**Kick-off: robot vacuum and mop for family homes**

Our dock customers want a robot that sweeps, vacuums and wet-mops in one pass, because people with pets and children won't clean edges by hand. We plan 200,000 a year. Works cost should stay under 130 dollars without the dock. Processes and suppliers are open.

**Where it must go**
- Under furniture with 100 mm of clearance, and straight between chair legs 400 mm apart.
- Over bevelled door sills 20 mm high, 20 times a day for three years.
- It must map rooms in the dark and drive at 0.3 m/s or more.
- With tank and bin full and nothing wet touching the floor, it must not tip on a 5 degree ramp.

**How it must clean**
- Suction 23 kPa with the inlet shut; an hour's work at the rated 55 W from a 14.4 V battery.
- Mop to within 5 mm of the wall on one side, and sweep into square room corners.
- Keep wet cloth clear of rugs with an 8 mm pile.
- Hold 0.2 litres of dust. Owners should not have to cut hair off by hand.

**The existing dock**
- Two spring contacts 58 mm apart, 64 mm above the floor, supply 20 V and 2 A.
- A water nozzle on the centre line at 37 mm, with a locating nose 29 mm to each side of it.
- A dust suction port at 60 mm, 44 degrees round from the rear centre toward the robot's left.

**Limits**
- Mass up to 4.2 kg.
- IEC 60335-2-2 applies. No finger may reach the suction fan when the dust container is out, and the housing round the battery must be flame-retardant.

**Design reasoning**

**What the brief turns into**

Four cases size the machine: the 100 mm gap, the 20 mm sill, the wall edge, and the ramp with the mops off the floor. I take a round body 350 mm across and 88 high, on two 70 mm wheels on the centre line and a front caster, so that it turns on the spot.

**Seeing over the top, fitting underneath**

A camera alone maps poorly in the dark, so I use a bought laser scanner. It needs about 20 mm above the lid. Fixed there, it makes the robot 108 high. At the 100 mm limit the body could be only 80, while the wheel housings already reach 74.7 and deck and lid take 8 more. So the scanner sinks 20 mm, and the front sensor steers under furniture.

An M4 screw fixed to the turret would take a foot's push in a gearmotor good for 25 N. Instead a spring raises the turret and the screw's rider only draws it down. The spring gives 0.15 N/mm × 18.1 = 2.7 N raised and 5.7 N lowered. Less 1.1 N of turret weight, plus about 0.7 N of friction, the drive needs 5.3 N and is rated 6.

**Reaching the wall and the corner**

Two 132 mm pads side by side clean without a middle streak, but end 43 mm short of the body's side. Fixed wide enough to reach it, they would leave 86 mm dry between them. So the right pad swings 39.5 degrees on an arm, to x = 175, level with the side.

The side brush has the same problem. Its bristles reach 68 mm, and from its parked hub the room corner is 92 mm away. A 50 degree swing cuts that to 61.

Each arm is turned by an N20 gearmotor through a 4:1 acetal sector. Dragging the pad sideways takes about 3.2 N × 0.5 × 64 mm = 0.10 N m, against 0.21 rated. A torsion spring between sector and arm lets the arm yield to furniture.

**Lifting wet pads without more motors**

A lift motor for each pad would add 400,000 gearmotors a year. To save their cost, the spin motor lifts too. Run backward, a one-way clutch holds the spindle while ramps of 28 mm lead screw it up 9 mm. Spinning needs about 0.5 × 3.2 N × 46 mm = 0.07 N m; the drive is rated 0.22.

**Wheel drive and the sill**

A 365 motor lies on the pivot of each trailing arm, so its cable hardly moves. At 55:1 it gives 0.22 N m rated and 0.65 at the current limit. The sill takes an estimated 0.56. An idler stretches the arm to 63.9 mm; without it the tyre would run within 0.3 mm of the motor's collar.

At the sill the last tooth carries 0.56 / 0.0135 = 41 N, or 20 MPa over 3.5 × 0.6 mm before form and notch factors. These bring the pinion's root to an estimated 108 MPa, and acetal yields near 65. So the last compound gear, idler and axle gear are sintered steel, while the first compound gear stays acetal. Wheels and mops share most of this train, and all six gearboxes share one motor pinion. The axle runs in two sintered bronze bushes.

**Roller, hair and air**

The 40 mm roller turns at 1,100 rpm, with 0.055 N m rated and 0.15 at the limit. Its housing floats 4 mm, and ramps on the guard lift it over sills. A toothed blade inside the roller slides 3 mm a turn against a fixed one and cuts hair; a cam at the idle end works it, so it needs no motor.

Air goes through the bin and its filter to a bought 45 W, 23 kPa blower. Seven bars in the intake leave gaps under 4.8 mm for fingers.

**Staying on the caster**

With pads up and everything full, the centre of mass would sit too near the axle. A rear skid would drag through the wet track, and moving the axle back would swing the nose in turns. A sawn steel bar in the nose, 90 × 25 × 8 mm or 140 g, fits the mass limit. It leaves the centre of mass an estimated 5 mm ahead of the axle and 47 up: atan(5/47) = 6 degrees.

**Processes at 200,000 a year**

- Chassis, bottom cover and top shell: moulded flame-retardant PC-ABS. Most other housings are ABS, with 1.8 to 3 mm walls and 0.6 to 1 degree of draft.
- Wheel and mop gearbox covers: glass-filled nylon, since the most heavily loaded gear pins are pressed into them.
- Tyres and roller sleeve: TPE moulded over their cores. The roller core is extruded and sawn.
- Heavily loaded gears: pressed and sintered, which suits plain profiles with steps.
- Axles and spindles: cold headed. Blades: blanked, hardened and ground.
- Flat seals, flaps and pads: die cut.

Motors, scanner, blower, pump, sensors, bearings and the 5,200 mAh pack are bought.

**Wires and hoses**

The main board lies over the battery, with sockets mostly along its edges. The side brush's wires lie in a coil that slackens as the arm swings out. Leads to the top have loops, so it can stand 110 mm up while they are plugged. Silicone hoses, 2 mm inside, run from the tank to a peristaltic pump and on to each pad.

**Building and opening it**

Gearboxes, roller, turret and tank are built apart. The chassis takes caster, battery and bottom cover, then wheels, brush unit, mops and side arm, then air and water parts, board and scanner. The top shell closes it with six screws. Roller, pads and bin come out without tools. A battery change needs both the top and the bottom cover off, because its plug is on the board.

**Check against the brief**

- 100 mm clearance: met, 88 with the turret down.
- 400 mm gap: met, 350 over rigid parts and about 370 over the bristles.
- Sill: to be tested; 0.56 N m needed, 0.65 available. The idler is the weak link, at an estimated 169 MPa on a sill against 160 for endless life. Its sharp tooth roots need the 0.2 mm fillets of its neighbours, and its life must be worked out for 20 × 365 × 3 = 21,900 crossings. A square sill above about 17 mm meets the bumper.
- Speed: met, 600 degrees a second on a 35 mm radius is 0.37 m/s, against 0.3.
- Mapping in the dark: to be tested; the scanner brings its own light.
- 5 degree ramp: to be tested; 6 calculated, a thin margin. If the weighed centre of mass lies farther back, the steel bar must be thicker.
- Suction: the blower is rated 23 kPa; to be tested at the inlet. That leaves nothing for leaks, so any loss calls for a stronger blower.
- One hour: 14.4 × 5.2 = 75 Wh, or 82 minutes at 55 W; to be tested.
- Wall edge: to be tested; the pad reaches the side line and no farther, so the robot must keep within 5 mm of the wall. While it is out, a 43 mm strip between the pads waits for the next lane.
- Corners: to be tested; 68 mm reached, against 61 needed with the robot touching both walls and 68 with 5 mm of gap at each; a wider gap needs longer bristles.
- Rugs: to be tested; 9 mm of lift leaves only 1 mm over the pile where the wheels stand at its foot. Should wet cloth sag onto it, the ramps and the room over the disc must grow.
- Dust: met, about 0.24 litres against 0.2, after taking the emptying corner and the flap's swing from the 0.27 ahead of the filter.
- Hair: to be tested.
- Dock: met; contacts, port and hollows sit at its positions, and the 24 mm wide contacts cover its pins. The dust outlet is 60 mm up and 43.7 degrees round, 0.9 mm off the dock's 44, and charging takes 16.8 V × 2 A = 34 W of its 40.
- Mass: met, 3.75 kg against 4.2.
- Safety standard: to be tested; flame-retardant shells and intake bars answer the two named points.
- Cost: not costed, so the 130 dollars isn't shown; parts, assembly and tools must be priced before release. Shared gears, lifting by the spin motor and steel gears only where load or a press fit asks for them serve it.

Other trade-offs: the tank holds only about 75 ml, so the robot refills often. The pads stand out 23 mm behind the round body, so a turn on the spot sweeps about 396 mm, and 442 with the right pad swung out. The raised turret yields to a push from above but has no switch for a level knock. That stays open: it needs one, unless the front sensor proves to see every low edge in time.

design.py (build123d, millimetres) builds the pieces and their assembly, and ends with product, the parts list, where each made piece names the folder of its shop programs. Its other words: bodies: what moves as one, the first standing still; joins: how the copies of a body hold; joints: a tree, each at 0 in the pose drawn; stops: copies that meet at the end of a range; couples: gears, screws, belts and cables; followers: pushed along until they touch; rolls: how it runs on the floor; springs: their two ends; cables: drawn only; order: each copy with the way it comes from, and how far; show: about six seconds of the product at work; along: threaded on before the wire is fixed; bends: pressed aside as the other moves; limbs: a latch, tab or flap that bends as part of its piece; yearly: how many are made in a year; spec: the ratings, loads, sizes and flows of such a product; drives: what moves each axis. Part 1 of 5:

FILE: design.py
"""Robot vacuum and mop with a lifting scanner, a swinging side brush and a swinging mop. x right, y forward, z up."""

from math import acos, asin, atan2, cos, degrees, hypot, pi, radians, sin, tan

from build123d import *


# ---- Moulding and fastening
DRAFT, CASE_DRAFT = 0.6, 1
WALL = 2.2
THIN = 2  # wall of small cases and ducts
RIB = 1.4
TIGHT = 0.03  # press fit, on the diameter; in plastic it only locates, and a shoulder or knurl holds
LAND = 2.8  # length of a moulded seat that has no draft
GLUE = 0.1  # play of a bonded seat, on the diameter
PLAY = 0.15  # running fit in plastic, on the diameter
BIG_PILOT, BIG_CLEAR, BIG_BOSS = 2.3, 3.2, 6.4  # for ST2.9 screws
SMALL_PILOT, SMALL_CLEAR, SMALL_BOSS = 1.7, 2.4, 5  # for ST2.2 screws
POST_D, POST_CORE, POST_HEAD = 9, 5, 6.5  # hollow screw posts
MIDDLE = [(0, 0)]
WASHER_D, WASHER_T = 9, 0.8  # ISO 7093 M3
WIDE_WASHER_D, WIDE_WASHER_T = 12, 1  # ISO 7093 M4

# ---- Skin
BODY_R, TOP = 175, 88
SKIRT_Z, REAR_Z, MOP_GAP_Z = 17, 22, 27  # lower edges of bumper, rear wall and the right mop's way out
REAR_ARC, MOP_GAP_ARC, RELIEF_SLOPE = (-158, -21), (-46, -21), 25
RIM_Z, RIM_ROUND, EDGE_ROUND = 87.6, 3.5, 1.2
BUMPER_RIM_R, REAR_RIM_R = 170.6, 167
BUMPER_END, REAR_END, END_SLANT = -3, -11, 0.8  # the slanted gap at each side
LID_R, LID_T = 166, 3
BUMPER_T = 3
DECK_R, DECK_Z, DECK_TOP = 165.5, 80, 82
LEDGE_Z, LEDGE_TOP = 77.7, 79.7
BUMPER_LEDGE_R, REAR_LEDGE_R = 165, 162
BUMPER_TRAVEL = 3  # at each front guide, so that it also yaws
GUIDE_FLARE, TAIL_WINDOW = 1.4, (9.2, 11.2)  # the front slots widen, and the tails float round their posts
WINDOW_W, WINDOW_H, WINDOW_Z, WINDOW_ROUND, WINDOW_DEPTH, WINDOW_FLARE = 104, 34, 51, 7, 5.5, 13
EYE_AZ, EYE_W, EYE_H, EYE_Z = 16.5, 21, 39, 52.5  # window of the edge laser
NOTCH_AZ, NOTCH_W, NOTCH_TOP_W, NOTCH_Z = 47.2, 84, 73, 35.3  # the side arm's way out
STRIP_W, STRIP_H, STRIP_Z = 93, 18, 64
PANE_T, STRIP_FLANGE = 1.6, 1.2
CONTACT_X, CONTACT_W, CONTACT_H, CONTACT_T = 29, 24, 11, 0.5
CONTACT_TAB_W, CONTACT_TAB_L, CONTACT_EYE, CONTACT_HEEL = 4, 6, 1.4, -CONTACT_W / 2 - 0.2
PORT_Z, PORT_D, HOLLOW_W, HOLLOW_H = 37, 12, 21, 8  # refill port and the dock's two locating hollows
SEAM_X, SEAM_Z = 48, (26, 58)
GRILLE_Z, GRILLE_PITCH, GRILLE_SLOT, GRILLE_ROWS = 31, 4.8, 2.4, 10
EXHAUST_AZ, EXHAUST_W, EXHAUST_BAR = -63, 43, 2.4
VENT_AZ, VENT_W = -46.3, 25
BLIND_AZ, BLIND_DEPTH = -117, 0.7
DUST_AZ, DUST_Z, DUST_FLAP = -180 - VENT_AZ, 60, (22, 29, 1)  # the dust outlet lies under a flush flap, and faces one of the dock's ports as the vent faces the other
BEACON = (22, 9, 5)  # the docking receivers behind the contact strip
SPEAKER_AZ, SPEAKER_Z, SPEAKER_D, SPEAKER_PITCH, SPEAKER_ROWS = -14, 48, 28, 4.2, 7
PANEL_W, PANEL_L = 72, 109
BUTTON_Y = (120, 137)
TOUCH_SPRING = (8, 0.4)  # the electrodes of the two touch buttons
MAGNET_D, MAGNET_T = 6, 2
MAGNETS = [(122, 70), (-122, 70), (118, -78), (-118, -78)]
BUMPER_GUIDES = [(88, 122), (-88, 122), (157, 22), (-157, 22)]
GUIDE_D, GUIDE_END, BUMPER_SPRING_Z, BUMPER_SPRING = 5.2, 108, 77.5, (4.5, 0.4, 18)  # spring: outside, wire, fitted
FORKS, TURRET_FORK = [(104, 106), (-104, 106)], (40, 82)  # light barriers of the bumper and of the raised turret
WEIGHT, WEIGHT_Y, WEIGHT_Z, WEIGHT_X = (90, 25, 8), 142.5, 65, 33  # the nose's counterweight of flat bar: size, middle, underside, screws
REAR_TAB_R, REAR_TAB_AZ, REAR_BOSS_Z = 157.5, (-12, -68, -112, -168), 72

# ---- Chassis
CHASSIS_R, FLOOR_Z, FLOOR_TOP, CHASSIS_RIM_Z = 168, 19.4, 22.4, 31
FRONT_RIM_Z = 29  # the bumper's window frame passes over it
INNER_WALL_T, INNER_WALL_Z, INNER_WALLS = 3, 74, ((110, 147), (155, 220))
GUSSET_AZ, GUSSET_R, GUSSET_Z = (117, 124.5, 131.5), 130, 68
COVER_Z, COVER_TOP, COVER_FLAT_R, COVER_REAR = 10, 13, 148, -42
BUSH_H, SIDE_BUSH_Z = 4, 11  # the arms' pivot bushes
COVER_SCREWS = [(71, -36), (-71, -36), (90, 62), (-92, 62), (-100, 98), (-72, 118), (20, 109.5)]
COVER_SEAT_Z = 13.8
DECK_POSTS = [(52, 147), (-52, 147), (156, -12), (-156, -12), (46, -128), (-46, -128)]
LUG_Z, LUG_T = 26, 1.5  # screw lugs of the bought sensors
BATTERY, BATTERY_AT, BATTERY_Z, BATTERY_ROOF = (149, 69, 20), (-6, 66), 12, 34  # eight 18650 cells of 18.4 x 65.2 side by side, with protection board, wrap and foam pads
BATTERY_LEAD, BATTERY_WAY = (-75.4, 90), (10.8, 16)  # passes the pack's JST VHR-3N plug
BOARD, BOARD_Z, BOARD_T = (-70, 70, 31, 99), 38.8, 1.6
BOARD_SCREWS = [(-65, 36), (62, 36), (-65, 94), (62, 94)]
SOCKETS = {  # on the main board
    "main brush": (-56, 35.5), "left mop": (-48, 35.5), "tank level": (-39.5, 35.5), "pump": (-31, 35.5), "dock": (-22.5, 35.5), "blower": (-11, 35.2), "scanner": (2, 35.5),
    "mop home": (13, 35.5), "mop swing": (22, 35.5), "beacon": (31, 35.5), "right mop": (40, 35.5), "speaker": (49, 35.5),
    "left wheel": (-65.5, 49), "left drop": (-65.5, 61.5), "left cliff": (-65.5, 70.2), "battery": (-63.5, 82.3), "right wheel": (65.5, 49), "right drop": (65.5, 61.5), "right cliff": (65.5, 70.2), "edge laser": (65.5, 80),
    "left barrier": (-56, 94.5), "lift": (-47.5, 94.5), "left front cliff": (-54, 87.5), "carpet": (-42.5, 70), "buttons": (26, 94.5), "obstacle": (36, 94.5), "side swing": (45, 94.5), "side brush": (53.5, 94.5),
    "side home": (34, 87), "right front cliff": (43, 87), "right barrier": (52, 87), "lift switch": (34, 79.5), "turret barrier": (43, 79.5), "bin switch": (16, 43.2),
}
KEY_SOCKET = (14, 120)  # under the button board
KEYS, KEYS_Z, KEY_SCREWS, KEY_BOSS_Z = (-22, 22, 115, 143), 76, [(-16, 129), (16, 129)], 80.4  # button board
CLIFFS = [((36, 152), 166.7), ((-36, 152), 13.3), ((157, 6), 90), ((-157, 6), 90)]  # place, way of the lug
CLIFF_SIZE, CLIFF_LUG = (18, 9), 13
CARPET_AT, CARPET_D = (-48, 126), 14
CAMERA, CAMERA_Z, CAMERA_LUGS = (-42, 42, 143, 155), 38, [(-20, 138), (20, 138)]
RIM_UNIT_R, LASER_LUG, SPEAKER_LUG = 165, 11, -20
VALVE_Y, VALVE_W, VALVE_LUG, VALVE_CHEEK = -153, 12, (11, -160), 3.5
SNOUT_D = 5  # of the optical switches

# ---- Gearboxes: z runs from the motor's face into the case, x along the train
MODULE, PRESSURE, BACKLASH, SHIFT = 0.6, 20, 0.06, 0.3
PINION_T, WHEEL_T, IDLER_T = 12, 46, 20
OUTPUT_T, SIDE_T, BRUSH_T = 45, 40, 26
FACE, LEVELS = 3.5, (3, 7, 11)
STAGE = MODULE * (PINION_T + WHEEL_T) / 2
IDLE = MODULE * (PINION_T + IDLER_T) / 2
TRAIN_L = 2 * STAGE + IDLE + MODULE * (IDLER_T + OUTPUT_T) / 2
SIDE_L = 2 * STAGE + MODULE * (PINION_T + SIDE_T) / 2
BRUSH_L = STAGE + IDLE + MODULE * (IDLER_T + BRUSH_T) / 2
CASE_R, CASE_H, CASE_SPLIT = 17, 17, 9
PIN_D, PIVOT_D, PIVOT_Z, PIVOT_BOSS = 2, 4, 13.4, 19.5
GEAR_PIN_L = 16
PIN_TIGHT = 0.02  # 1% of strain; blind holes at both ends shut the gear pins in
PIN_HEAD_D, PIN_HEAD_T, IDLER_BORE = 4, 0.8, 2.1  # of the idlers' pins; the steel compound gear has the same bore
MOTOR_D, MOTOR_SHAFT, MOTOR_SHAFT_L, MOTOR_BOSS, MOTOR_HOLES = 27.7, 2.3, 12, 10, 16  # 365 and 385 cans
MOTOR_KNURL, PINION_BORE = 2.4, 2.36
ROOT_R, PUNCH_DRAFT = 0.2, 10  # the wheels' sintered gears: tooth roots, and a step that the punch's face forms
MOTOR_365, MOTOR_385 = 32.6, 37.8
COLLAR_D, COLLAR_BORE, COLLAR_H = 32, 28.2, 12
BEARING = (10, 19, 5)  # 6800
BEARING_SEAT = BEARING[1] - 0.09  # stays tight through the moulding's scatter, at under 1% of strain
# outline (x, radius), compound gears (x, level of the wheel), idler, output and case screws of each kind of gearbox
LONG_TRAIN = dict(outline=[(0, CASE_R), (TRAIN_L, CASE_R)], gears=[(STAGE, 0), (2 * STAGE, 1)], idler=2 * STAGE + IDLE, output=TRAIN_L, teeth=OUTPUT_T, screws=[(-14.4, 0), (49, 14.4), (49, -14.4)])
SIDE_TRAIN = dict(outline=[(0, CASE_R), (2 * STAGE, CASE_R), (SIDE_L, 15)], gears=[(STAGE, 0), (2 * STAGE, 1)], idler=None, output=SIDE_L, teeth=SIDE_T, screws=[(-14.4, 0), (1.5 * STAGE, 14.6), (1.5 * STAGE, -14.6)])
BRUSH_TRAIN = dict(outline=[(0, CASE_R), (STAGE, CASE_R), (BRUSH_L, 13)], gears=[(STAGE, 1)], idler=STAGE + IDLE, output=BRUSH_L, teeth=BRUSH_T, screws=[(-14.4, 0), (30, 12.3), (30, -12.3)])

# ---- Wheels and caster
WHEEL_D, WHEEL_W, WHEEL_X, HUB_D = 70, 18, 115, 62
TREADS, TREAD_W, TREAD_DEPTH = 20, 3.6, 1.6
WHEEL_FACE_X, ARM_TILT, WHEEL_DROP = 125, 10, 26
ARM_Y, ARM_Z = TRAIN_L * cos(radians(ARM_TILT)), WHEEL_D / 2 + TRAIN_L * sin(radians(ARM_TILT))
WELL, WELL_ROOF, WELL_CORNER = (102.5, 145.5, -37.8, 81.5), 72.5, 8
WELL_SCREWS = [(154, 31), (140, -46.5), (94, 40)]
JOURNAL_D, JOURNAL_Z = 31.4, (-22.2, -25)
HORN_R, HORN_Z, HOOK_Y, HOOK_Z, WHEEL_SPRING = 22, 6.5, -28, 66.5, (7, 0.9)
ARM_STOP_X, SPRING_SLOT = 139.5, 9
DROP_SWITCH_X, DROP_FLAG_R, DROP_FLAG_AZ = 117, 24.3, -124  # the flag on the wheel's case comes under the switch when the wheel hangs
AXLE_HEX, AXLE_D, AXLE_STEPS, JOURNAL_PLAY = 9, (6, 5.05, 4), (-14.5, -11.5, 10.8, 14.8, 19), 0.03  # the middle step is over its knurl
AXLE_GEAR_BORE, AXLE_GEAR_LEAD = 4.97, 0.3  # reamed, and countersunk for the knurl
CASTER_Y, CASTER_TRAIL, CASTER_D, CASTER_W = 135, 8, 22, 19.6
CASTER_WELL_D, CASTER_ROOF, STEM_D, STEM_TOP, CASTER_PIN = 46.6, 27, 7, 40, 3

# ---- Swinging arms: z runs up from the gear case's top
SWING_MODULE, SWING_ROOT_R, SECTOR_T, SWING_PINION_T = 0.8, 0.3, 60, 15  # these teeth bear the drive's peak at the stops
FIRST_TOOTH, SECTOR_TEETH = -13, {"mop": 11, "side": 13}  # its angle from the pinion with the arm out, and the counts
FLAG_R, SWING_STOPS, STOP_R = 29.5, (-80, -20.5), 26.9  # the sector's flag swings between two stops of the bridge
BRACE_R, BRACE_ARC = (FLAG_R + 0.6, FLAG_R + 2.4), (3, 14)  # a wall outside the flag's way braces each stop: its angles behind and ahead of the stop's face
SWING_C = SWING_MODULE * (SECTOR_T + SWING_PINION_T) / 2
SECTOR_Z, SECTOR_HUB_D, SECTOR_JOURNAL_D = (0.1, 3.1, 6.8, 11.5), 39, 36
LINK_R, LINK_POST_D, ARM_POST_AZ, SECTOR_POST_AZ = 24.5, 4, -28, -2
LINK_RING_R, LINK_WIRE, LINK_PITCH, LINK_LEG, LINK_BEND, LINK_Z = 21.7, 1.1, 1.2, 3, 1.6, 6.2  # the torsion spring between sector and arm
BRIDGE_Z, BRIDGE_T, BRIDGE_SCREWS, HOME_AT = 7, 1.8, [(42, 4), (36, -14)], (24.4, -12.3)
N20_W, N20_H, N20_SHAFT, N20_FLAT, N20_HOLES, N20_BOSS = 12, 10, 3, 2.5, 9, 4

# ---- Side brush
SIDE_PIVOT, SIDE_TOP, SIDE_IN, SIDE_SWING = (77, 123), 34.5, -27, 50
SIDE_BRIDGE_AZ = 190
BRISTLE_REACH, BRISTLE_D, STALK_Y, STALK_Z, STALK_L, SIDE_HUB_D, BRUSH_AZ = 68, 3, 5.5, 6, 26, 24, 60
SIDE_SQUARE, ARM_BADGE_D = 4.2, 19

# ---- Mops
MOP_PIVOT, MOP_TOP, MOP_OUT, MOP_SWING = (82.5, -52.3), 42, -65.5, 39.5
MOP_BRIDGE_AZ = -8
PAD_D, PAD_T, PAD_HOLE, DISC_D = 132, 5, 34, 126
DISC_WINDOW_R, DISC_WINDOWS = (38, 47), 6
MOP_LIFT, MOP_SINK = 9, 1.5  # above and below the floor
RAMP_LEAD, RAMP_R, RAMP_TOP, CROSS_PIN_Z = 28, (4.5, 7), -4, 7
SPINDLE_D, SPINDLE_HEX, SPINDLE_Z, CROSS_HOLE = 6, 8, (4, 32.5, 37), 1.98
TOWER_Z, MOP_SPRING, CROSS_PIN_L = (-7.5, -12.5, -22), (5.5, 0.5, 19), 18
CLUTCH, CLUTCH_PIN_Z, CLUTCH_PIN_L = (6, 10, 8), -16.5, 13  # drawn cup roller clutch HF0608
FELT = (9, 2)  # the spindle's wiper
MOP_EARS, NOZZLE_AT = [(-21, 0), (52, 21.5)], (52, -21.5)
DRIP_R = hypot(TRAIN_L - NOZZLE_AT[0], NOZZLE_AT[1])

# ---- Main brush
ROLLER_D, ROLLER_X, CORE_D, SLEEVE_D = 40, (-71, 83), 24, 28
VANES, VANE_T, VANE_TWIST, VANE_BITE = (50, 122, 194, 266), 1.6, 36, 0.4  # the floor bends the vanes by VANE_BITE
BRUSH_FACE_X, BRUSH_LEAN, BRUSH_FLOAT = -79, 25, 4
TUNNEL_R, TUNNEL_X, TUNNEL_Z, FLANGE_Y, FLANGE_Z = 21.5, (-75, 97), 7.5, 25.2, (20, 22)
CHIMNEY, CHIMNEY_TOP, INLET_Y, NECK_TOP = (-30, 30, -27.1, -2), 45.5, -14.5, 48
BELLOWS_T, BELLOWS_FOLD, BELLOWS_PRESS = 1, 3.5, 0.4  # wall as seen from above
BRUSH_BAY = (-99.8, 99.8, -27.9, 27.9)
FLOAT_POSTS, FLOAT_Z, FLOAT_D = [(62, -32.2), (-62, -32.2), (84, 32.2)], (24, 34), 5.6
FLOAT_SPRING = (7.2, 0.35, 8)
BRUSH_EARS = [(38, 18.6), (38, -18.6)]  # on the gear case
LATCH_X, GUARD_T, GUARD_MOUTH = (-45, 44), 2.4, (-75.2, 85.2, -17, 17)
GUARD_Y, GUARD_FLAT, GUARD_SLOPE = 27.3, 17.5, 29  # both ramps end above the bottom cover's underside
PEG, PEG_PLAY, PEG_LAND, PEG_TAPER, PEG_X, ROLLER_TILT = 6, 0.35, 2.2, 12, BRUSH_FACE_X - 0.5, 8.6  # the driving square, from its socket's mouth
PEG_L, PEG_FLOOR, THRUST_D, THRUST_PLAY = 4.5, 1.5, 2.4, 0.1  # the peg's tip bears on a stud that stands on the socket's floor
END_BLOCK_X, END_BLOCK_D, END_BUSH_D = (91, 96.4), 24, 8
BLADE_T, BLADE_R, BLADE_X, BLADE_PITCH, BLADE_TOOTH = 0.5, (5.9, 13.6), (-56, 76), 4, 2.8
FIXED_TIP = BLADE_R[1] + BLADE_TOOTH  # the teeth stand out of the sleeve, and the fixed ones guard the moving ones
MOVING_TIP, BEVEL_RUN_OUT = FIXED_TIP - 0.6, 0.3
SHOE_D, SHOE_NOSE, SHOE_X = 3.85, 3.2, (79.5, 82.8, 89.85)
WAVE_R, WAVE_H, WAVE_T, WAVES, WAVE_PITCH = (9.4, 11), 0.85, 0.15, 5, 30.6  # the strip spring that presses the blades together
BEVEL, TONGUE_R, TONGUE_W, CUT_STROKE, CUTTER_SPRING = 20, 7, 2.2, 3, (3.5, 0.4, 15)

# ---- Bin, blower and water
BIN, BIN_TOP, BIN_WALL = (-50.2, 50.2, -85, 2.5), 81, 1.8  # at its rim; it holds 0.27 l ahead of the filter
BIN_FRONT, NOSE_Z, WEDGE = -31, 56, 3.5  # its nose lies over the brush; rear and left walls are wedges that close on their gaskets
BIN_WELL, BIN_LID_Z, RIM_SEAL_T = (-49.6, 49.6, -84.6, -31.6), 82, 1.5
MOUTH_W, MOUTH_H, OUTLET_Z, GASKET_W, GASKET_T = 46, 16, 36.6, 6, 6
GASKET_GAP = 0.75 * GASKET_T
BIN_LATCH_X, BIN_LATCH_Y, BIN_LATCH_Z, BIN_LATCH_W = BIN[1] + 1.3, (BIN[2] + BIN[3]) / 2, 66, 14
BIN_MAGNET, BIN_SWITCH, BIN_SWITCH_LUG = (45.7, -43, FLOOR_TOP + THIN + MAGNET_D / 2), (52.8, 56.8, -47, -39), (56.5, -52)  # the magnet's inner face, and the Hall switch outside the bin's well
FILTER_Y, PARTITION_X, BAFFLE_Z = (-76.5, -67.5), -28.8, 38
DUST_Y, DUST_BORE, DUST_SEAL, DUST_BEND_X, DUST_R, DUST_LUGS = -66, (16, 20), 5, -58, 167.8, [(-60, -47), (-99.5, -125.5)]  # the emptying duct
FAN_Y, FAN_Z, FAN_H, FAN_INLET, FAN_LUGS, FAN_LUG_Z = -125, 48.4, 21, 32, [(37, -103), (-37, -147)], 56
INTAKE_FACE, INTAKE_LUGS = BIN[2] + (BIN_TOP - FLOOR_TOP) * tan(radians(WEDGE)) - GASKET_GAP, [(-31, -120), (31, -120)]
INTAKE_BARS, INTAKE_BAR = 7, (1.6, 6)  # they keep fingers from the impeller while the bin is out: count, thickness and depth
OUTLET_X, OUTLET_Y, OUTLET_R = 32, (-158, -139), 167
TANK, TANK_TOP = [(-102, -53), (-154, -53), (-137, -89), (-121, -109), (-102, -91)], 73
TANK_LUGS, SPIGOT_ALONG, SPIGOT_Z, SPIGOT_BORE, SPIGOT_L = [(-110, -46.5), (-128, -46.5)], 10, (29, 41), 1.5, 7
VENT_AT, RELIEF_AT, RELIEF_D, LEVEL_LUG = (-122, -73), (-116, -88), 5, (-97.5, -93.5)
PUMP_AZ, PUMP_R, PUMP_Z, PUMP_LUG, PUMP_PORTS = -116, 156, 44, 23, [(5, 4), (10, 4), (15, 4)]

# ---- Scanner, drawn raised
SCANNER_Y, SCANNER_LIFT, CAP_D, CAP_H, HOOD_D, SKIN_D, SKIN_T = 73, 20, 58, 7, 54.6, 55, 0.5
HOOD_STEP_Z, RING_H = 88.3, 1.5
CARRIER_Z, HOOD_LUG_R, HOOD_LUG_AZ = 72, 33, (60, 200, 290)
RODS, ROD_D, ROD_Z, LIFT_AT, FRAME_Z, LIFT_SWITCH = [(-11, 107), (34, 58)], 3, (34, 42), (-27, 109), 47, (14, 70)
RIDER_ROD, TURRET_SPRING, GUIDE_SLEEVE_D, GUIDE_BORE, GUIDE_SLEEVE_Z = (-29, 118.5), (8.2, 0.6, 39.9), 6.4, 3.1, 58.5
SPRING_WELL_D, SPRING_WELL_Z, SPRING_WELL_LEAD = TURRET_SPRING[0] + 0.8, GUIDE_SLEEVE_Z - SCANNER_LIFT, 0.5  # the turret spring's well: mouth, floor, lead-in
FRAME_SCREWS, FRAME_KNEE, SCANNER_SCREW_R = [(-45, 78), (44, 68), (-42, 109.5), (-12, 119)], (-35, 99.5), 18
NUT_D, NUT_L = 5, 5  # heat-set insert M4


# ======== Outlines and features
def polar(r, az, at=(0, 0)):
    return at[0] + r * cos(radians(az)), at[1] + r * sin(radians(az))


def turn(point, az, at=(0, 0)):
    return polar(hypot(*point), az + degrees(atan2(point[1], point[0])), at)


def disc(d, at=(0, 0)):
    return Face(Wire.make_circle(d / 2, Plane(origin=at)))


def discs(d, places):
    return [disc(d, at) for at in places]


def outline(points, r=0):
    if sum(a[0] * b[1] - a[1] * b[0] for a, b in zip(points, [*points[1:], points[0]])) < 0:
        points = points[::-1]
    face = Face(Wire.make_polygon(points))
    return face.fillet_2d(r, face.vertices()) if r else face


def oblong(x0, x1, y0, y1, r=0, grow=0):
    (x0, x1), (y0, y1) = sorted((x0, x1)), sorted((y0, y1))
    return outline([(x0 - grow, y0 - grow), (x1 + grow, y0 - grow), (x1 + grow, y1 + grow), (x0 - grow, y1 + grow)], r)


def centred(w, h, at=(0, 0), r=0):
    return oblong(at[0] - w / 2, at[0] + w / 2, at[1] - h / 2, at[1] + h / 2, r)


def hexagon(flats, at=(0, 0)):
    return outline([polar(flats / 2 / cos(pi / 6), 60 * k, at) for k in range(6)])


def arc(r, a0, a1, at=(0, 0)):
    return Edge.make_three_point_arc(*(polar(r, a, at) for a in (a0, (a0 + a1) / 2, a1)))


def band(r0, r1, a0, a1, at=(0, 0)):
    """A part of a ring."""
    return Face(Wire([arc(r1, a0, a1, at), Edge.make_line(polar(r1, a1, at), polar(r0, a1, at)), arc(r0, a1, a0, at), Edge.make_line(polar(r0, a0, at), polar(r1, a0, at))]))


def hull(*circles):
    """The outline round circles (centre, radius), given anticlockwise."""
    pairs = list(zip(circles, [*circles[1:], circles[0]]))
    ways = [degrees(atan2(q[1] - p[1], q[0] - p[0]) - acos((a - b) / hypot(q[0] - p[0], q[1] - p[1]))) for (p, a), (q, b) in pairs]
    edges = []
    for k, ((p, a), (q, b)) in enumerate(pairs):
        edges += [arc(a, ways[k] - (ways[k] - ways[k - 1]) % 360, ways[k], p), Edge.make_line(polar(a, ways[k], p), polar(b, ways[k], q))]
    return Face(Wire(edges))


def stadium(w, h, at=(0, 0)):
    r = min(w, h) / 2
    return hull(((at[0] - w / 2 + r, at[1] - h / 2 + r), r), ((at[0] + w / 2 - r, at[1] + h / 2 - r), r))


def ring(outside, inside, at=(0, 0)):
    return disc(outside, at) - disc(inside, at)


def listed(shapes):
    return [f for s in (shapes if isinstance(shapes, list) else [shapes]) for f in s.faces()]


def prisms(outlines, z0, z1, draft=DRAFT, on=Plane.XY):
    """Solids that have their outlines at z0 and draw in toward z1."""
    way, solids = 1 if z1 > z0 else -1, []
    for face in listed(outlines):
        solid = Solid.extrude(face.moved(Pos(0, 0, z0)), (0, 0, z1 - z0))
        if draft:
            solid = solid.draft([f for f in solid.faces() if f.bounding_box().size.Z > 0.01], Plane(origin=(0, 0, z0), z_dir=(0, 0, way)), draft)
        solids.append(solid.moved(on.location))
    return solids


def pad(outlines, z0, z1, draft=DRAFT, on=Plane.XY, mode=Mode.ADD):
    add(prisms(outlines, z0, z1, draft, on), mode=mode)


def pocket(outlines, z0, z1, draft=DRAFT, on=Plane.XY):
    """A pocket with its mouth at z0."""
    add(prisms(outlines, z0, z1, draft, on), mode=Mode.SUBTRACT)


def through(outlines, z0, z1, on=Plane.XY):
    pocket(outlines, z0, z1, 0, on)


def bore(d, places, z0, z1, lead=0.3, land=None):
    """Seats for bearings, bushes, pins or magnets, with a lead-in at the mouth z0; it reaches as far as the land, if one is given."""
    way = 1 if z1 > z0 else -1
    profile = section([(0, z0), (d / 2 + lead, z0), (d / 2, z1 - way * land if land else z0 + way * lead), (d / 2, z1), (0, z1)])
    add([Solid.revolve(profile, 360, Axis.Z).moved(Pos(*at)) for at in places], mode=Mode.SUBTRACT)


def journal(d, z0, z1):
    """A spigot for a bearing's inner ring: a land from its shoulder z0, then a lead-in."""
    end = z0 + (LAND if z1 > z0 else -LAND)
    pad(disc(d), z0, end, 0)
    pad(disc(d), end, z1, 4)


def section(points, rounds=()):
    """A profile (r, z) to revolve; rounds: (number of the corner, radius)."""
    face = Face(Wire.make_polygon(points))
    for k, r in rounds:
        face = face.fillet_2d(r, [face.vertices().sort_by_distance(points[k])[0]])
    return face.moved(Plane.XZ.location)


def facing(az):
    """The plane of a feature on the round wall: x runs round it, y up, z outward from the robot's axis."""
    return Plane(origin=(0, 0, 0), x_dir=polar(1, az + 90), z_dir=polar(1, az))


def skin_r(z, depth=0):
    return BODY_R - (z - SKIRT_Z) * tan(radians(DRAFT)) - depth


def skin(d0, d1):
    """The layer from d0 to d1 under the round wall's outside."""
    return Solid.revolve(section([(skin_r(0, d0), 0), (skin_r(TOP, d0), TOP), (skin_r(TOP, d1), TOP), (skin_r(0, d1), 0)]), 360, Axis.Z)


def tooth_edges(teeth, shift, module):
    """Involute teeth of 20 degrees."""
    pitch_r = module * teeth / 2
    base, tip, root = pitch_r * cos(radians(PRESSURE)), pitch_r + module * (1 + shift), pitch_r - module * (1.25 - shift)
    involute = lambda r: tan(a := acos(min(base / r, 1))) - a
    half = lambda r: degrees((pi / 2 + 2 * shift * tan(radians(PRESSURE)) - BACKLASH / module) / teeth + involute(pitch_r) - involute(r))
    foot = base if base - root > 0.25 else root
    flank, edges = (foot, (foot + tip) / 2, tip), []
    for k in range(teeth):
        a = 360 * k / teeth
        up, down = [polar(r, a - half(r)) for r in flank], [polar(r, a + half(r)) for r in flank[::-1]]
        tooth = [Edge.make_three_point_arc(*up), Edge.make_line(up[2], down[0]), Edge.make_three_point_arc(*down)]
        if foot > root:
            tooth = [Edge.make_line(polar(root, a - half(root)), up[0]), *tooth, Edge.make_line(down[2], polar(root, a + half(root)))]
        edges += [*tooth, Edge.make_line(polar(root, a + half(root)), polar(root, a + 360 / teeth - half(root)))]
    return edges


def gear(teeth, shift=0, module=MODULE):
    return Face(Wire(tooth_edges(teeth, shift, module)))


def rounded_gear(teeth, shift, module=MODULE, root_r=ROOT_R):
    """With a fillet at the foot of each flank."""
    face = gear(teeth, shift, module)
    return face.fillet_2d(root_r, face.vertices().group_by(lambda corner: round(hypot(corner.X, corner.Y), 2))[0])


def hollow_posts(places, top, pilot=BIG_PILOT, floor=(FLOOR_Z, FLOOR_TOP)):
    """Screw posts on a floor of the chassis, cored from below."""
    pad(discs(POST_D, places), floor[1], top)
    pocket(discs(POST_CORE, places), floor[0], top - POST_HEAD)
    through(discs(pilot, places), floor[0], top)


# ---- Places that follow from the sizes
MOP_IN, MOP_UP = MOP_OUT - MOP_SWING, round(360 * MOP_LIFT / RAMP_LEAD, 1)
LEFT_PIVOT, LEFT_AZ = (-MOP_PIVOT[0], MOP_PIVOT[1]), 180 - MOP_IN
SIDE_HUB = polar(SIDE_L, SIDE_IN, SIDE_PIVOT)
REAR_TABS = [polar(REAR_TAB_R, az) for az in REAR_TAB_AZ]
WEIGHT_SCREWS, WEIGHT_TOP = [(side * WEIGHT_X, WEIGHT_Y) for side in (1, -1)], WEIGHT_Z + WEIGHT[2]
CLIFF_SCREWS = [polar(CLIFF_LUG, az, at) for at, az in CLIFFS]
LASER_SCREW, SPEAKER_SCREW = turn((RIM_UNIT_R - 4, LASER_LUG), EYE_AZ), turn((RIM_UNIT_R - 4, SPEAKER_LUG), SPEAKER_AZ)
PUMP_SCREWS = [turn((PUMP_R, side * PUMP_LUG), PUMP_AZ) for side in (1, -1)]
LEFT_MOP_SCREWS = [turn(at, LEFT_AZ, LEFT_PIVOT) for at in MOP_EARS]
MOP_BRIDGE_SCREWS = [turn(at, MOP_BRIDGE_AZ, MOP_PIVOT) for at in BRIDGE_SCREWS]
SIDE_BRIDGE_SCREWS = [turn(at, SIDE_BRIDGE_AZ, SIDE_PIVOT) for at in BRIDGE_SCREWS]
MOP_EAR_Z = MOP_TOP - CASE_SPLIT - 2.5
PANEL_Y = SCANNER_Y + (PANEL_L - PANEL_W) / 2
BRUSH_MOTOR = polar(BRUSH_L, 90 - BRUSH_LEAN, (0, ROLLER_D / 2))  # y, z
BRUSH_FRAME = Plane(origin=(BRUSH_FACE_X, *BRUSH_MOTOR), x_dir=(0, *polar(1, 270 - BRUSH_LEAN)), z_dir=(-1, 0, 0))
CONTACT_AZ = degrees(atan2(CONTACT_X, BODY_R))
DUST_END, DUST_FLOOR = polar(DUST_R - 1, DUST_AZ), DUST_Z - DUST_BORE[1] / 2
DUST_WAY = degrees(atan2(DUST_END[1] - DUST_Y, DUST_END[0] - DUST_BEND_X))
DUST_FACE = BIN[0] + (BIN_TOP - DUST_Z) * tan(radians(WEDGE)) - GASKET_GAP
SPIGOT_AZ = degrees(atan2(TANK[4][1] - TANK[3][1], TANK[4][0] - TANK[3][0])) - 90
PACK = (BATTERY_AT[0] - BATTERY[0] / 2, BATTERY_AT[0] + BATTERY[0] / 2, BATTERY_AT[1] - BATTERY[1] / 2, BATTERY_AT[1] + BATTERY[1] / 2)


# ======== Skin
def end_cut(y, way):
    """What stays of the round wall ahead of (way 1) or behind (way -1) its slanted ends."""
    near, far = BODY_R - 25, BODY_R + 10
    ends = [(far, y + (BODY_R - far) * END_SLANT), (near, y + (BODY_R - near) * END_SLANT)]
    return outline([(far, way * 200), *ends, *[(-x, v) for x, v in ends[::-1]], (-far, way * 200)])


def front_opening(grow=0):
    return prisms(centred(WINDOW_W + 2 * grow, WINDOW_H + 2 * grow, (0, WINDOW_Z), WINDOW_ROUND + grow), BODY_R + 1, BODY_R - 14, 2, facing(90))


def eye_opening():
    return prisms(stadium(EYE_W + 3, EYE_H + 3, (0, EYE_Z)), BODY_R + 1.5, BODY_R - 4.6, 35, facing(EYE_AZ))


def arm_notch(grow=0):
    """Open below, with rounded corners at its top and at its foot."""
    foot, head, low = NOTCH_W / 2 + grow, NOTCH_TOP_W / 2 + grow, SKIRT_Z + grow
    half = [(foot + 8, SKIRT_Z - 5), (foot + 8, low), (foot, low), (head, NOTCH_Z + grow)]
    notch = outline(half + [(-x, z) for x, z in half[::-1]])
    notch = notch.fillet_2d(3 + grow, notch.vertices().group_by(Axis.Y)[-1])
    notch = notch.fillet_2d(3 - grow, notch.vertices().group_by(Axis.Y)[1].sort_by(Axis.X)[1:3])
    return prisms(notch, 150, 180, 0, facing(NOTCH_AZ))


def blend_openings(wall):
    """Rounds the lower edge of a round wall's outside, and the mouths of the openings that it has so far."""
    outside = lambda edge: all(p.Z < LEDGE_Z and abs(hypot(p.X, p.Y) - skin_r(p.Z)) < 0.01 for p in edge.positions([0, 0.5, 1]))
    fillet(wall.edges().filter_by(outside), EDGE_ROUND)


def wall_ends(y, way):
    """Drafted both ways from the top of the lower edge's blend."""
    above, below = (prisms(end_cut(y, way), SKIRT_Z + EDGE_ROUND, z)[0] for z in (TOP, SKIRT_Z - 1))
    return above + below


def make_bumper():
    corners = [(BODY_R, SKIRT_Z), (skin_r(RIM_Z), RIM_Z), (BUMPER_RIM_R + 0.1, RIM_Z), (BUMPER_RIM_R - 0.1, LEDGE_TOP), (BUMPER_LEDGE_R, LEDGE_TOP), (BUMPER_LEDGE_R, LEDGE_Z), (skin_r(LEDGE_Z, BUMPER_T), LEDGE_Z), (BODY_R - BUMPER_T, SKIRT_Z)]
    with BuildPart() as bumper:
        revolve(section(corners, [(1, 3)]), Axis.Z)
        add(arm_notch() + front_opening(), mode=Mode.SUBTRACT)
        blend_openings(bumper)
        add(wall_ends(BUMPER_END, 1), mode=Mode.INTERSECT)
        add(eye_opening(), mode=Mode.SUBTRACT)
        # slotted guide arms, with the springs' pegs and the light barriers' flags
        inside = disc(2 * BUMPER_LEDGE_R + 4)
        arms = [oblong(x - 7, x + 7, GUIDE_END, BODY_R, 2) for x, y in BUMPER_GUIDES[:2]] + [oblong(x - 8 * x / abs(x), x * 1.1, y - 8, y + 11, 2) for x, y in BUMPER_GUIDES[2:]]
        flags = [oblong(x - 1, x + 1, y + 2, BODY_R) for x, y in FORKS]
        pad([f & inside for f in arms + flags], LEDGE_Z, LEDGE_TOP, 0)
        pad([oblong(x - 4, x + 4, GUIDE_END, GUIDE_END + THIN) for x, y in BUMPER_GUIDES[:2]], LEDGE_Z, BUMPER_SPRING_Z - 2.5, 0)
        pad([oblong(x - 1, x + 1, GUIDE_END - 11, GUIDE_END) for x, y in BUMPER_GUIDES[:2]], BUMPER_SPRING_Z - 1, BUMPER_SPRING_Z + 1, 0)
        # A hit on a flank turns the bumper about the far front post, so that only the near flag enters its barrier.
        slots = [hull(((x, y + 0.05), GUIDE_D / 2 + 0.1), ((x, y + BUMPER_TRAVEL + 0.05 - GUIDE_FLARE / 2), (GUIDE_D + GUIDE_FLARE) / 2)) for x, y in BUMPER_GUIDES[:2]]
        through(slots + [centred(*TAIL_WINDOW, (x, y + BUMPER_TRAVEL / 2), GUIDE_D / 2) for x, y in BUMPER_GUIDES[2:]], LEDGE_Z, LEDGE_TOP)
    return bumper.part


def make_window_frame():
    """The flared white reveal of the front window."""
    with BuildPart() as frame:
        pad(centred(WINDOW_W + 5, WINDOW_H + 5, (0, WINDOW_Z), WINDOW_ROUND + 2.5), BODY_R - 18, BODY_R, 1, facing(90))
        add(skin(BUMPER_T, WINDOW_DEPTH), mode=Mode.INTERSECT)
        pocket(centred(WINDOW_W + 3, WINDOW_H + 1, (0, WINDOW_Z), WINDOW_ROUND), BODY_R, BODY_R - 16, WINDOW_FLARE, facing(90))
    return frame.part


def make_front_window():
    with BuildPart() as window:
        pad(centred(WINDOW_W + 4, WINDOW_H + 4, (0, WINDOW_Z), WINDOW_ROUND + 2), BODY_R - 20, BODY_R, 1, facing(90))
        add(skin(WINDOW_DEPTH, WINDOW_DEPTH + PANE_T), mode=Mode.INTERSECT)
    return window.part


def make_side_window():
    """Built facing +x; it stands at EYE_AZ."""
    with BuildPart() as window:
        pad(stadium(EYE_W + 3, EYE_H + 3, (0, EYE_Z)), BODY_R - 7, BODY_R, 1, facing(0))
        add(skin(BUMPER_T, BUMPER_T + PANE_T), mode=Mode.INTERSECT)
    return window.part

def grille(rows, az, z, pitch, toward):
    """Slots, one above another, each row a list of (from, to) round the wall from az. They run the way in which their core draws out."""
    slots = []
    for k, row in enumerate(rows):
        for ends in row:
            (a, near), (b, far) = [turn(((BODY_R ** 2 - v ** 2) ** 0.5, v), az - toward)[::-1] for v in ends]
            inner = ((BODY_R - 4) ** 2 - max(a * a, b * b)) ** 0.5
            slots += prisms(oblong(a, b, z + k * pitch - GRILLE_SLOT / 2, z + k * pitch + GRILLE_SLOT / 2), max(near, far) + 0.5, inner, CASE_DRAFT, facing(toward))
    return slots


def dust_outlet(r):
    """A plane across the dust outlet that leans as the wall does."""
    return Plane(origin=(*polar(r, DUST_AZ), DUST_Z), x_dir=polar(1, DUST_AZ + 90), z_dir=(*polar(1, DUST_AZ), tan(radians(DRAFT))))


def rear_wall_cores():
    """What the two side cores form: the one that draws out to the rear, and the loudspeaker's."""
    pair = [(-EXHAUST_W / 2, -EXHAUST_BAR / 2), (EXHAUST_BAR / 2, EXHAUST_W / 2)]
    chords = [(SPEAKER_D ** 2 / 4 - (SPEAKER_PITCH * (k - SPEAKER_ROWS // 2)) ** 2) ** 0.5 for k in range(SPEAKER_ROWS)]
    shallow = lambda solids, depth: [(s - skin(depth, 60)).solid() for s in solids]
    vents = lambda row, az: grille([row] * GRILLE_ROWS, az, GRILLE_Z, GRILLE_PITCH, -90)
    hollows = prisms([stadium(HOLLOW_W, HOLLOW_H, (x, PORT_Z)) for x in (CONTACT_X, -CONTACT_X)] + [disc(PORT_D + 5, (0, PORT_Z))], BODY_R + 0.5, 168, 5, facing(-90))
    port = prisms(disc(PORT_D - 3, (0, PORT_Z)), BODY_R + 0.5, 170, 1, facing(-90))
    seams = prisms([oblong(x - 0.5, x + 0.5, *SEAM_Z) for x in (SEAM_X, -SEAM_X)], BODY_R - 5, 166, 1, facing(-90))
    strip = prisms(stadium(STRIP_W + 0.5, STRIP_H + 0.5, (0, STRIP_Z)), BODY_R + 0.5, 164, 1, facing(-90))
    seat = dust_outlet(skin_r(DUST_Z, DUST_FLAP[2]))
    askew = lambda w, h: prisms(centred(w * sin(radians(-DUST_AZ)), h, (seat.origin.X, DUST_Z)), 12 - seat.origin.Y, -12 - seat.origin.Y, 1, facing(-90))[0]
    dust = [askew(DUST_FLAP[0] + 3, DUST_FLAP[1] + 1).split(seat).fuse(askew(*DUST_BORE)).solid()]
    rear = strip + port + dust + shallow(hollows, 1) + shallow(seams, 0.4) + vents(pair, EXHAUST_AZ) + vents([(-VENT_W / 2, VENT_W / 2)], VENT_AZ) + shallow(vents(pair, BLIND_AZ), BLIND_DEPTH)
    return rear, grille([[(-c, c)] for c in chords], SPEAKER_AZ, SPEAKER_Z - SPEAKER_PITCH * (SPEAKER_ROWS // 2), SPEAKER_PITCH, 0)


def mop_reliefs(grow=0):
    """Where the rear wall's lower edge rises over the mops."""
    more = degrees(grow / cos(radians(RELIEF_SLOPE)) / BODY_R)
    rises = [(210, *REAR_ARC, REAR_Z), (190, MOP_GAP_ARC[0] - 2, MOP_GAP_ARC[1] + 0.5, MOP_GAP_Z)]
    return [prisms(band(160, r, a0 - more, a1 + more), SKIRT_Z - 1, z + grow, RELIEF_SLOPE)[0] for r, a0, a1, z in rises]


def rear_wall_inside():
    """The underside of its profile, from the ledge to the lower edge."""
    under = RIM_Z - THIN
    return [(REAR_LEDGE_R, LEDGE_Z), (REAR_RIM_R + 1.7, LEDGE_Z), (REAR_RIM_R + 1.9, under), (skin_r(under, WALL), under), (BODY_R - WALL, SKIRT_Z)]


def make_rear_wall():
    corners = [(BODY_R, SKIRT_Z), (skin_r(RIM_Z), RIM_Z), (REAR_RIM_R + 0.1, RIM_Z), (REAR_RIM_R - 0.1, DECK_Z), (REAR_LEDGE_R, DECK_Z), *rear_wall_inside()]
    with BuildPart() as wall:
        revolve(section(corners, [(1, RIM_ROUND), (2, 1), (8, 1.4)]), Axis.Z)
        add(mop_reliefs(), mode=Mode.SUBTRACT)
        blend_openings(wall)
        add(wall_ends(REAR_END, -1), mode=Mode.INTERSECT)
        pad([hull((at, 4.5), (polar(REAR_LEDGE_R - 1, az), 5)) for at, az in zip(REAR_TABS, REAR_TAB_AZ)], LEDGE_Z, DECK_Z, 0)  # screw tabs
        pad(discs(BIG_BOSS, REAR_TABS), LEDGE_Z, REAR_BOSS_Z)
        through(discs(BIG_PILOT, REAR_TABS), REAR_BOSS_Z, DECK_Z)
        for cores in rear_wall_cores():
            add(cores, mode=Mode.SUBTRACT)
    return wall.part


def contact_plane(side):
    """On the back of a charging contact: x runs away from the strip's middle, z outward."""
    az = -90 + side * CONTACT_AZ
    return Plane(origin=(*polar(skin_r(STRIP_Z, 0.7), az), STRIP_Z), x_dir=polar(side, az + 90), z_dir=polar(1, az))


def make_contact_strip():
    with BuildPart() as strip:
        pad(stadium(STRIP_W + 0.2, STRIP_H + 0.2, (0, STRIP_Z)), 163, BODY_R + 1, 1, facing(-90))
        add(skin(0.1, WALL + 0.1), mode=Mode.INTERSECT)
        add(prisms(stadium(STRIP_W + 6, STRIP_H + 6, (0, STRIP_Z)), 160, BODY_R, 1, facing(-90))[0] & skin(WALL, WALL + STRIP_FLANGE))  # glue flange
        for side in (1, -1):
            pocket(stadium(CONTACT_W + 1.2, CONTACT_H + 1.2), 2, 0, 12, contact_plane(side))
            through(centred(3, CONTACT_TAB_W + 1, (side * (CONTACT_X - CONTACT_W / 2 - 1), STRIP_Z)), 165, BODY_R + 1, facing(-90))
    return strip.part


def contact_face():
    """The flat of a charging contact as far as the bend of its tab."""
    return stadium(CONTACT_W, CONTACT_H) + oblong(CONTACT_HEEL, 0, -CONTACT_TAB_W / 2, CONTACT_TAB_W / 2)


def make_contact():
    heel = CONTACT_HEEL
    with BuildPart() as contact:
        pad(contact_face(), 0, CONTACT_T, 0)
        # solder tab, bent inward through the strip
        pad(band(CONTACT_T, 2 * CONTACT_T, 90, 180, (heel, -CONTACT_T)), -CONTACT_TAB_W / 2, CONTACT_TAB_W / 2, 0, Plane.XZ)
        pad(oblong(heel - 2 * CONTACT_T, heel - CONTACT_T, -CONTACT_TAB_W / 2, CONTACT_TAB_W / 2), -CONTACT_T, -CONTACT_TAB_L, 0)
        through(disc(CONTACT_EYE, (0, CONTACT_TAB_W / 2 - CONTACT_TAB_L)), heel - 2, heel, Plane.YZ)
    return contact.part


def panel_outline(grow=0):
    return stadium(PANEL_W + 2 * grow, PANEL_L + 2 * grow, (0, PANEL_Y))


def make_lid():
    under = TOP - LID_T
    with BuildPart() as lid:
        pad(disc(2 * LID_R), DECK_TOP, TOP, 1)
        pocket(disc(2 * LID_R - 3.6) - panel_outline(2.1), DECK_TOP, under, 1)
        pocket(panel_outline(0.45), TOP, DECK_TOP, 1)
        fillet(lid.edges().group_by(Axis.Z)[-1], 0.9)
        pad(discs(MAGNET_D + 3, MAGNETS), under, DECK_TOP + 0.3, 1)  # magnet seats
        bore(MAGNET_D + GLUE, MAGNETS, DECK_TOP + 0.3, DECK_TOP + 0.3 + MAGNET_T)
        pad([band(r, r + RIB, a0, a1) for r in (110, 140) for a0, a1 in ((-25, 20), (160, 205), (-135, -45))], under, under - 2.5, 0)  # ribs
    return lid.part


def make_panel():
    under = TOP - THIN
    with BuildPart() as panel:
        pad(panel_outline(), DECK_TOP, TOP, 1)
        pocket(panel_outline(-1.6) - disc(CAP_D + 4.1, (0, SCANNER_Y)), DECK_TOP, under, 1)
        pocket(disc(CAP_D + 1.1, (0, SCANNER_Y)), TOP, DECK_TOP, 1)
        fillet(panel.edges().group_by(Axis.Z)[-1], 0.4)
        pad(discs(SMALL_BOSS, KEY_SCREWS), under, KEY_BOSS_Z, 1)
        through(discs(SMALL_PILOT + 0.1, KEY_SCREWS), KEY_BOSS_Z, under + 0.3)
    return panel.part


def latch_rooms():
    """Where the bin lid's two latches pass."""
    return [centred(6, BIN_LATCH_W + 4, (side * BIN_LATCH_X, BIN_LATCH_Y)) for side in (1, -1)]


def make_top_shell():
    """The deck under the lid."""
    spring_end = GUIDE_END - BUMPER_SPRING[2]
    with BuildPart() as shell:
        pad(disc(2 * DECK_R), DECK_Z, DECK_TOP, 0)
        pad([ring(2 * LID_R - 7.6, 2 * LID_R - 7.6 - 2 * RIB), panel_outline(-1.8) - panel_outline(-1.8 - RIB) - disc(CAP_D + 14, (0, SCANNER_Y)), oblong(*BIN, 6, 3.6) - oblong(*BIN, 4, 1.6)], DECK_TOP, DECK_TOP + 2.5, 0)
        pad(discs(BIG_BOSS, BUMPER_GUIDES), DECK_TOP, DECK_TOP + 2.8, 0)
        pad(discs(GUIDE_D, BUMPER_GUIDES), DECK_Z, LEDGE_Z - 0.2, 0)
        pad(discs(SMALL_BOSS + 3.4, KEY_SCREWS), DECK_Z, KEYS_Z + BOARD_T, 0)
        through(discs(SMALL_BOSS + 0.4, KEY_SCREWS), DECK_TOP, KEY_BOSS_Z)
        pad(discs(MAGNET_D + 3, MAGNETS), DECK_Z, DECK_Z - 1.5, 0)
        pad([oblong(x - 4.2, x + 4.2, spring_end - THIN, spring_end + 6) - oblong(x - 2.5, x + 2.5, spring_end, spring_end + 7) for x, y in BUMPER_GUIDES[:2]], DECK_Z, BUMPER_SPRING_Z - 2.5)
        # two saddles carry the counterweight
        pad(discs(BIG_BOSS, WEIGHT_SCREWS), DECK_Z, WEIGHT_TOP)
        pad([centred(RIB, WEIGHT[1] + 3.4, at) for at in WEIGHT_SCREWS], DECK_Z, WEIGHT_TOP - 1.5)
        pocket(centred(WEIGHT[0], WEIGHT[1] + 0.6, (0, WEIGHT_Y)), WEIGHT_TOP - 1.5, WEIGHT_TOP, 5)
        through(discs(BIG_PILOT, WEIGHT_SCREWS), WEIGHT_TOP, DECK_TOP)
        through([oblong(*BIN, 4, 1.6), disc(CAP_D + 1.6, (0, SCANNER_Y)), oblong(-6, 6, BUTTON_Y[0] - 5, BUTTON_Y[1] + 4.5, 2)], DECK_Z, DECK_TOP)
        pocket(latch_rooms(), DECK_TOP + 3, DECK_Z)
        through(discs(BIG_CLEAR, DECK_POSTS + REAR_TABS) + discs(BIG_PILOT, BUMPER_GUIDES) + discs(SMALL_CLEAR, KEY_SCREWS) + discs(ROD_D + PLAY, [*RODS, RIDER_ROD]) + discs(SNOUT_D + GLUE, [*FORKS, TURRET_FORK]), LEDGE_Z - 1, DECK_TOP + 3)
        bore(MAGNET_D + GLUE, MAGNETS, DECK_TOP, DECK_TOP - MAGNET_T)
    return shell.part


def make_counterweight():
    """Keeps the robot on its caster when it carries water and dust and lifts its wet pads.."""
    with BuildPart() as bar:
        pad(centred(*WEIGHT[:2], (0, WEIGHT_Y)), WEIGHT_Z, WEIGHT_TOP, 0)
        through(discs(BIG_CLEAR, WEIGHT_SCREWS), WEIGHT_Z, WEIGHT_TOP)
    return bar.part


# ======== Chassis
def side_arm_bay():
    """The room that the side arm sweeps."""
    parked = hull((SIDE_PIVOT, CASE_R + 1.5), (polar(2 * STAGE, SIDE_IN, SIDE_PIVOT), CASE_R + 1.2), (SIDE_HUB, 15.8), (polar(2 * STAGE, SIDE_IN, SIDE_PIVOT), CASE_R + 1.2))
    edge = [turn((x, CASE_R + 1.3), SIDE_IN + SIDE_SWING, SIDE_PIVOT) for x in (70, 0)]
    return parked + outline([SIDE_PIVOT, SIDE_HUB, (SIDE_HUB[0], SIDE_HUB[1] - 15.6), (180, SIDE_HUB[1] - 15.6), (180, 170), *edge])


def well_outline(side, grow=0, front=WELL[3]):
    """Its rear corners are rounder, clear of the mop's swing drive."""
    face = oblong(side * WELL[0], side * WELL[1], WELL[2], front, 0, grow)
    face = face.fillet_2d(WELL_CORNER + grow, face.vertices().group_by(Axis.Y)[0])
    return face.fillet_2d(3 + grow, face.vertices().group_by(Axis.Y)[-1])


def wheel_opening(side):
    """Its front edge stops the arm when the wheel hangs."""
    tilt = radians(ARM_TILT + WHEEL_DROP)
    stop = ARM_Y + CASE_R * sin(tilt) - (ARM_Z - CASE_R * cos(tilt) - FLOOR_TOP) / tan(tilt)
    return well_outline(side, front=stop)


def saddles(side):
    """The bearings of a wheel's arm, half in the chassis and half in the housing."""
    return [*prisms(disc(JOURNAL_D + 2 * PLAY, (ARM_Y, ARM_Z)), side * (WELL[0] - 4), side * (WELL[0] + 1), 0, Plane.YZ), *prisms(disc(PIVOT_D + PLAY, (ARM_Y, ARM_Z)), side * (WELL[1] - 1), side * (WELL[1] + 3.1), 0, Plane.YZ)]


def cliff_outlines(grow):
    return [oblong(-CLIFF_SIZE[0] / 2, CLIFF_SIZE[0] / 2, -CLIFF_SIZE[1] / 2, CLIFF_SIZE[1] / 2, 1, grow).moved(Location(at, az)) for at, az in CLIFFS]


def valve_outline(grow=0):
    return oblong(-VALVE_W / 2, VALVE_W / 2, -RIM_UNIT_R, VALVE_Y, 1, grow)
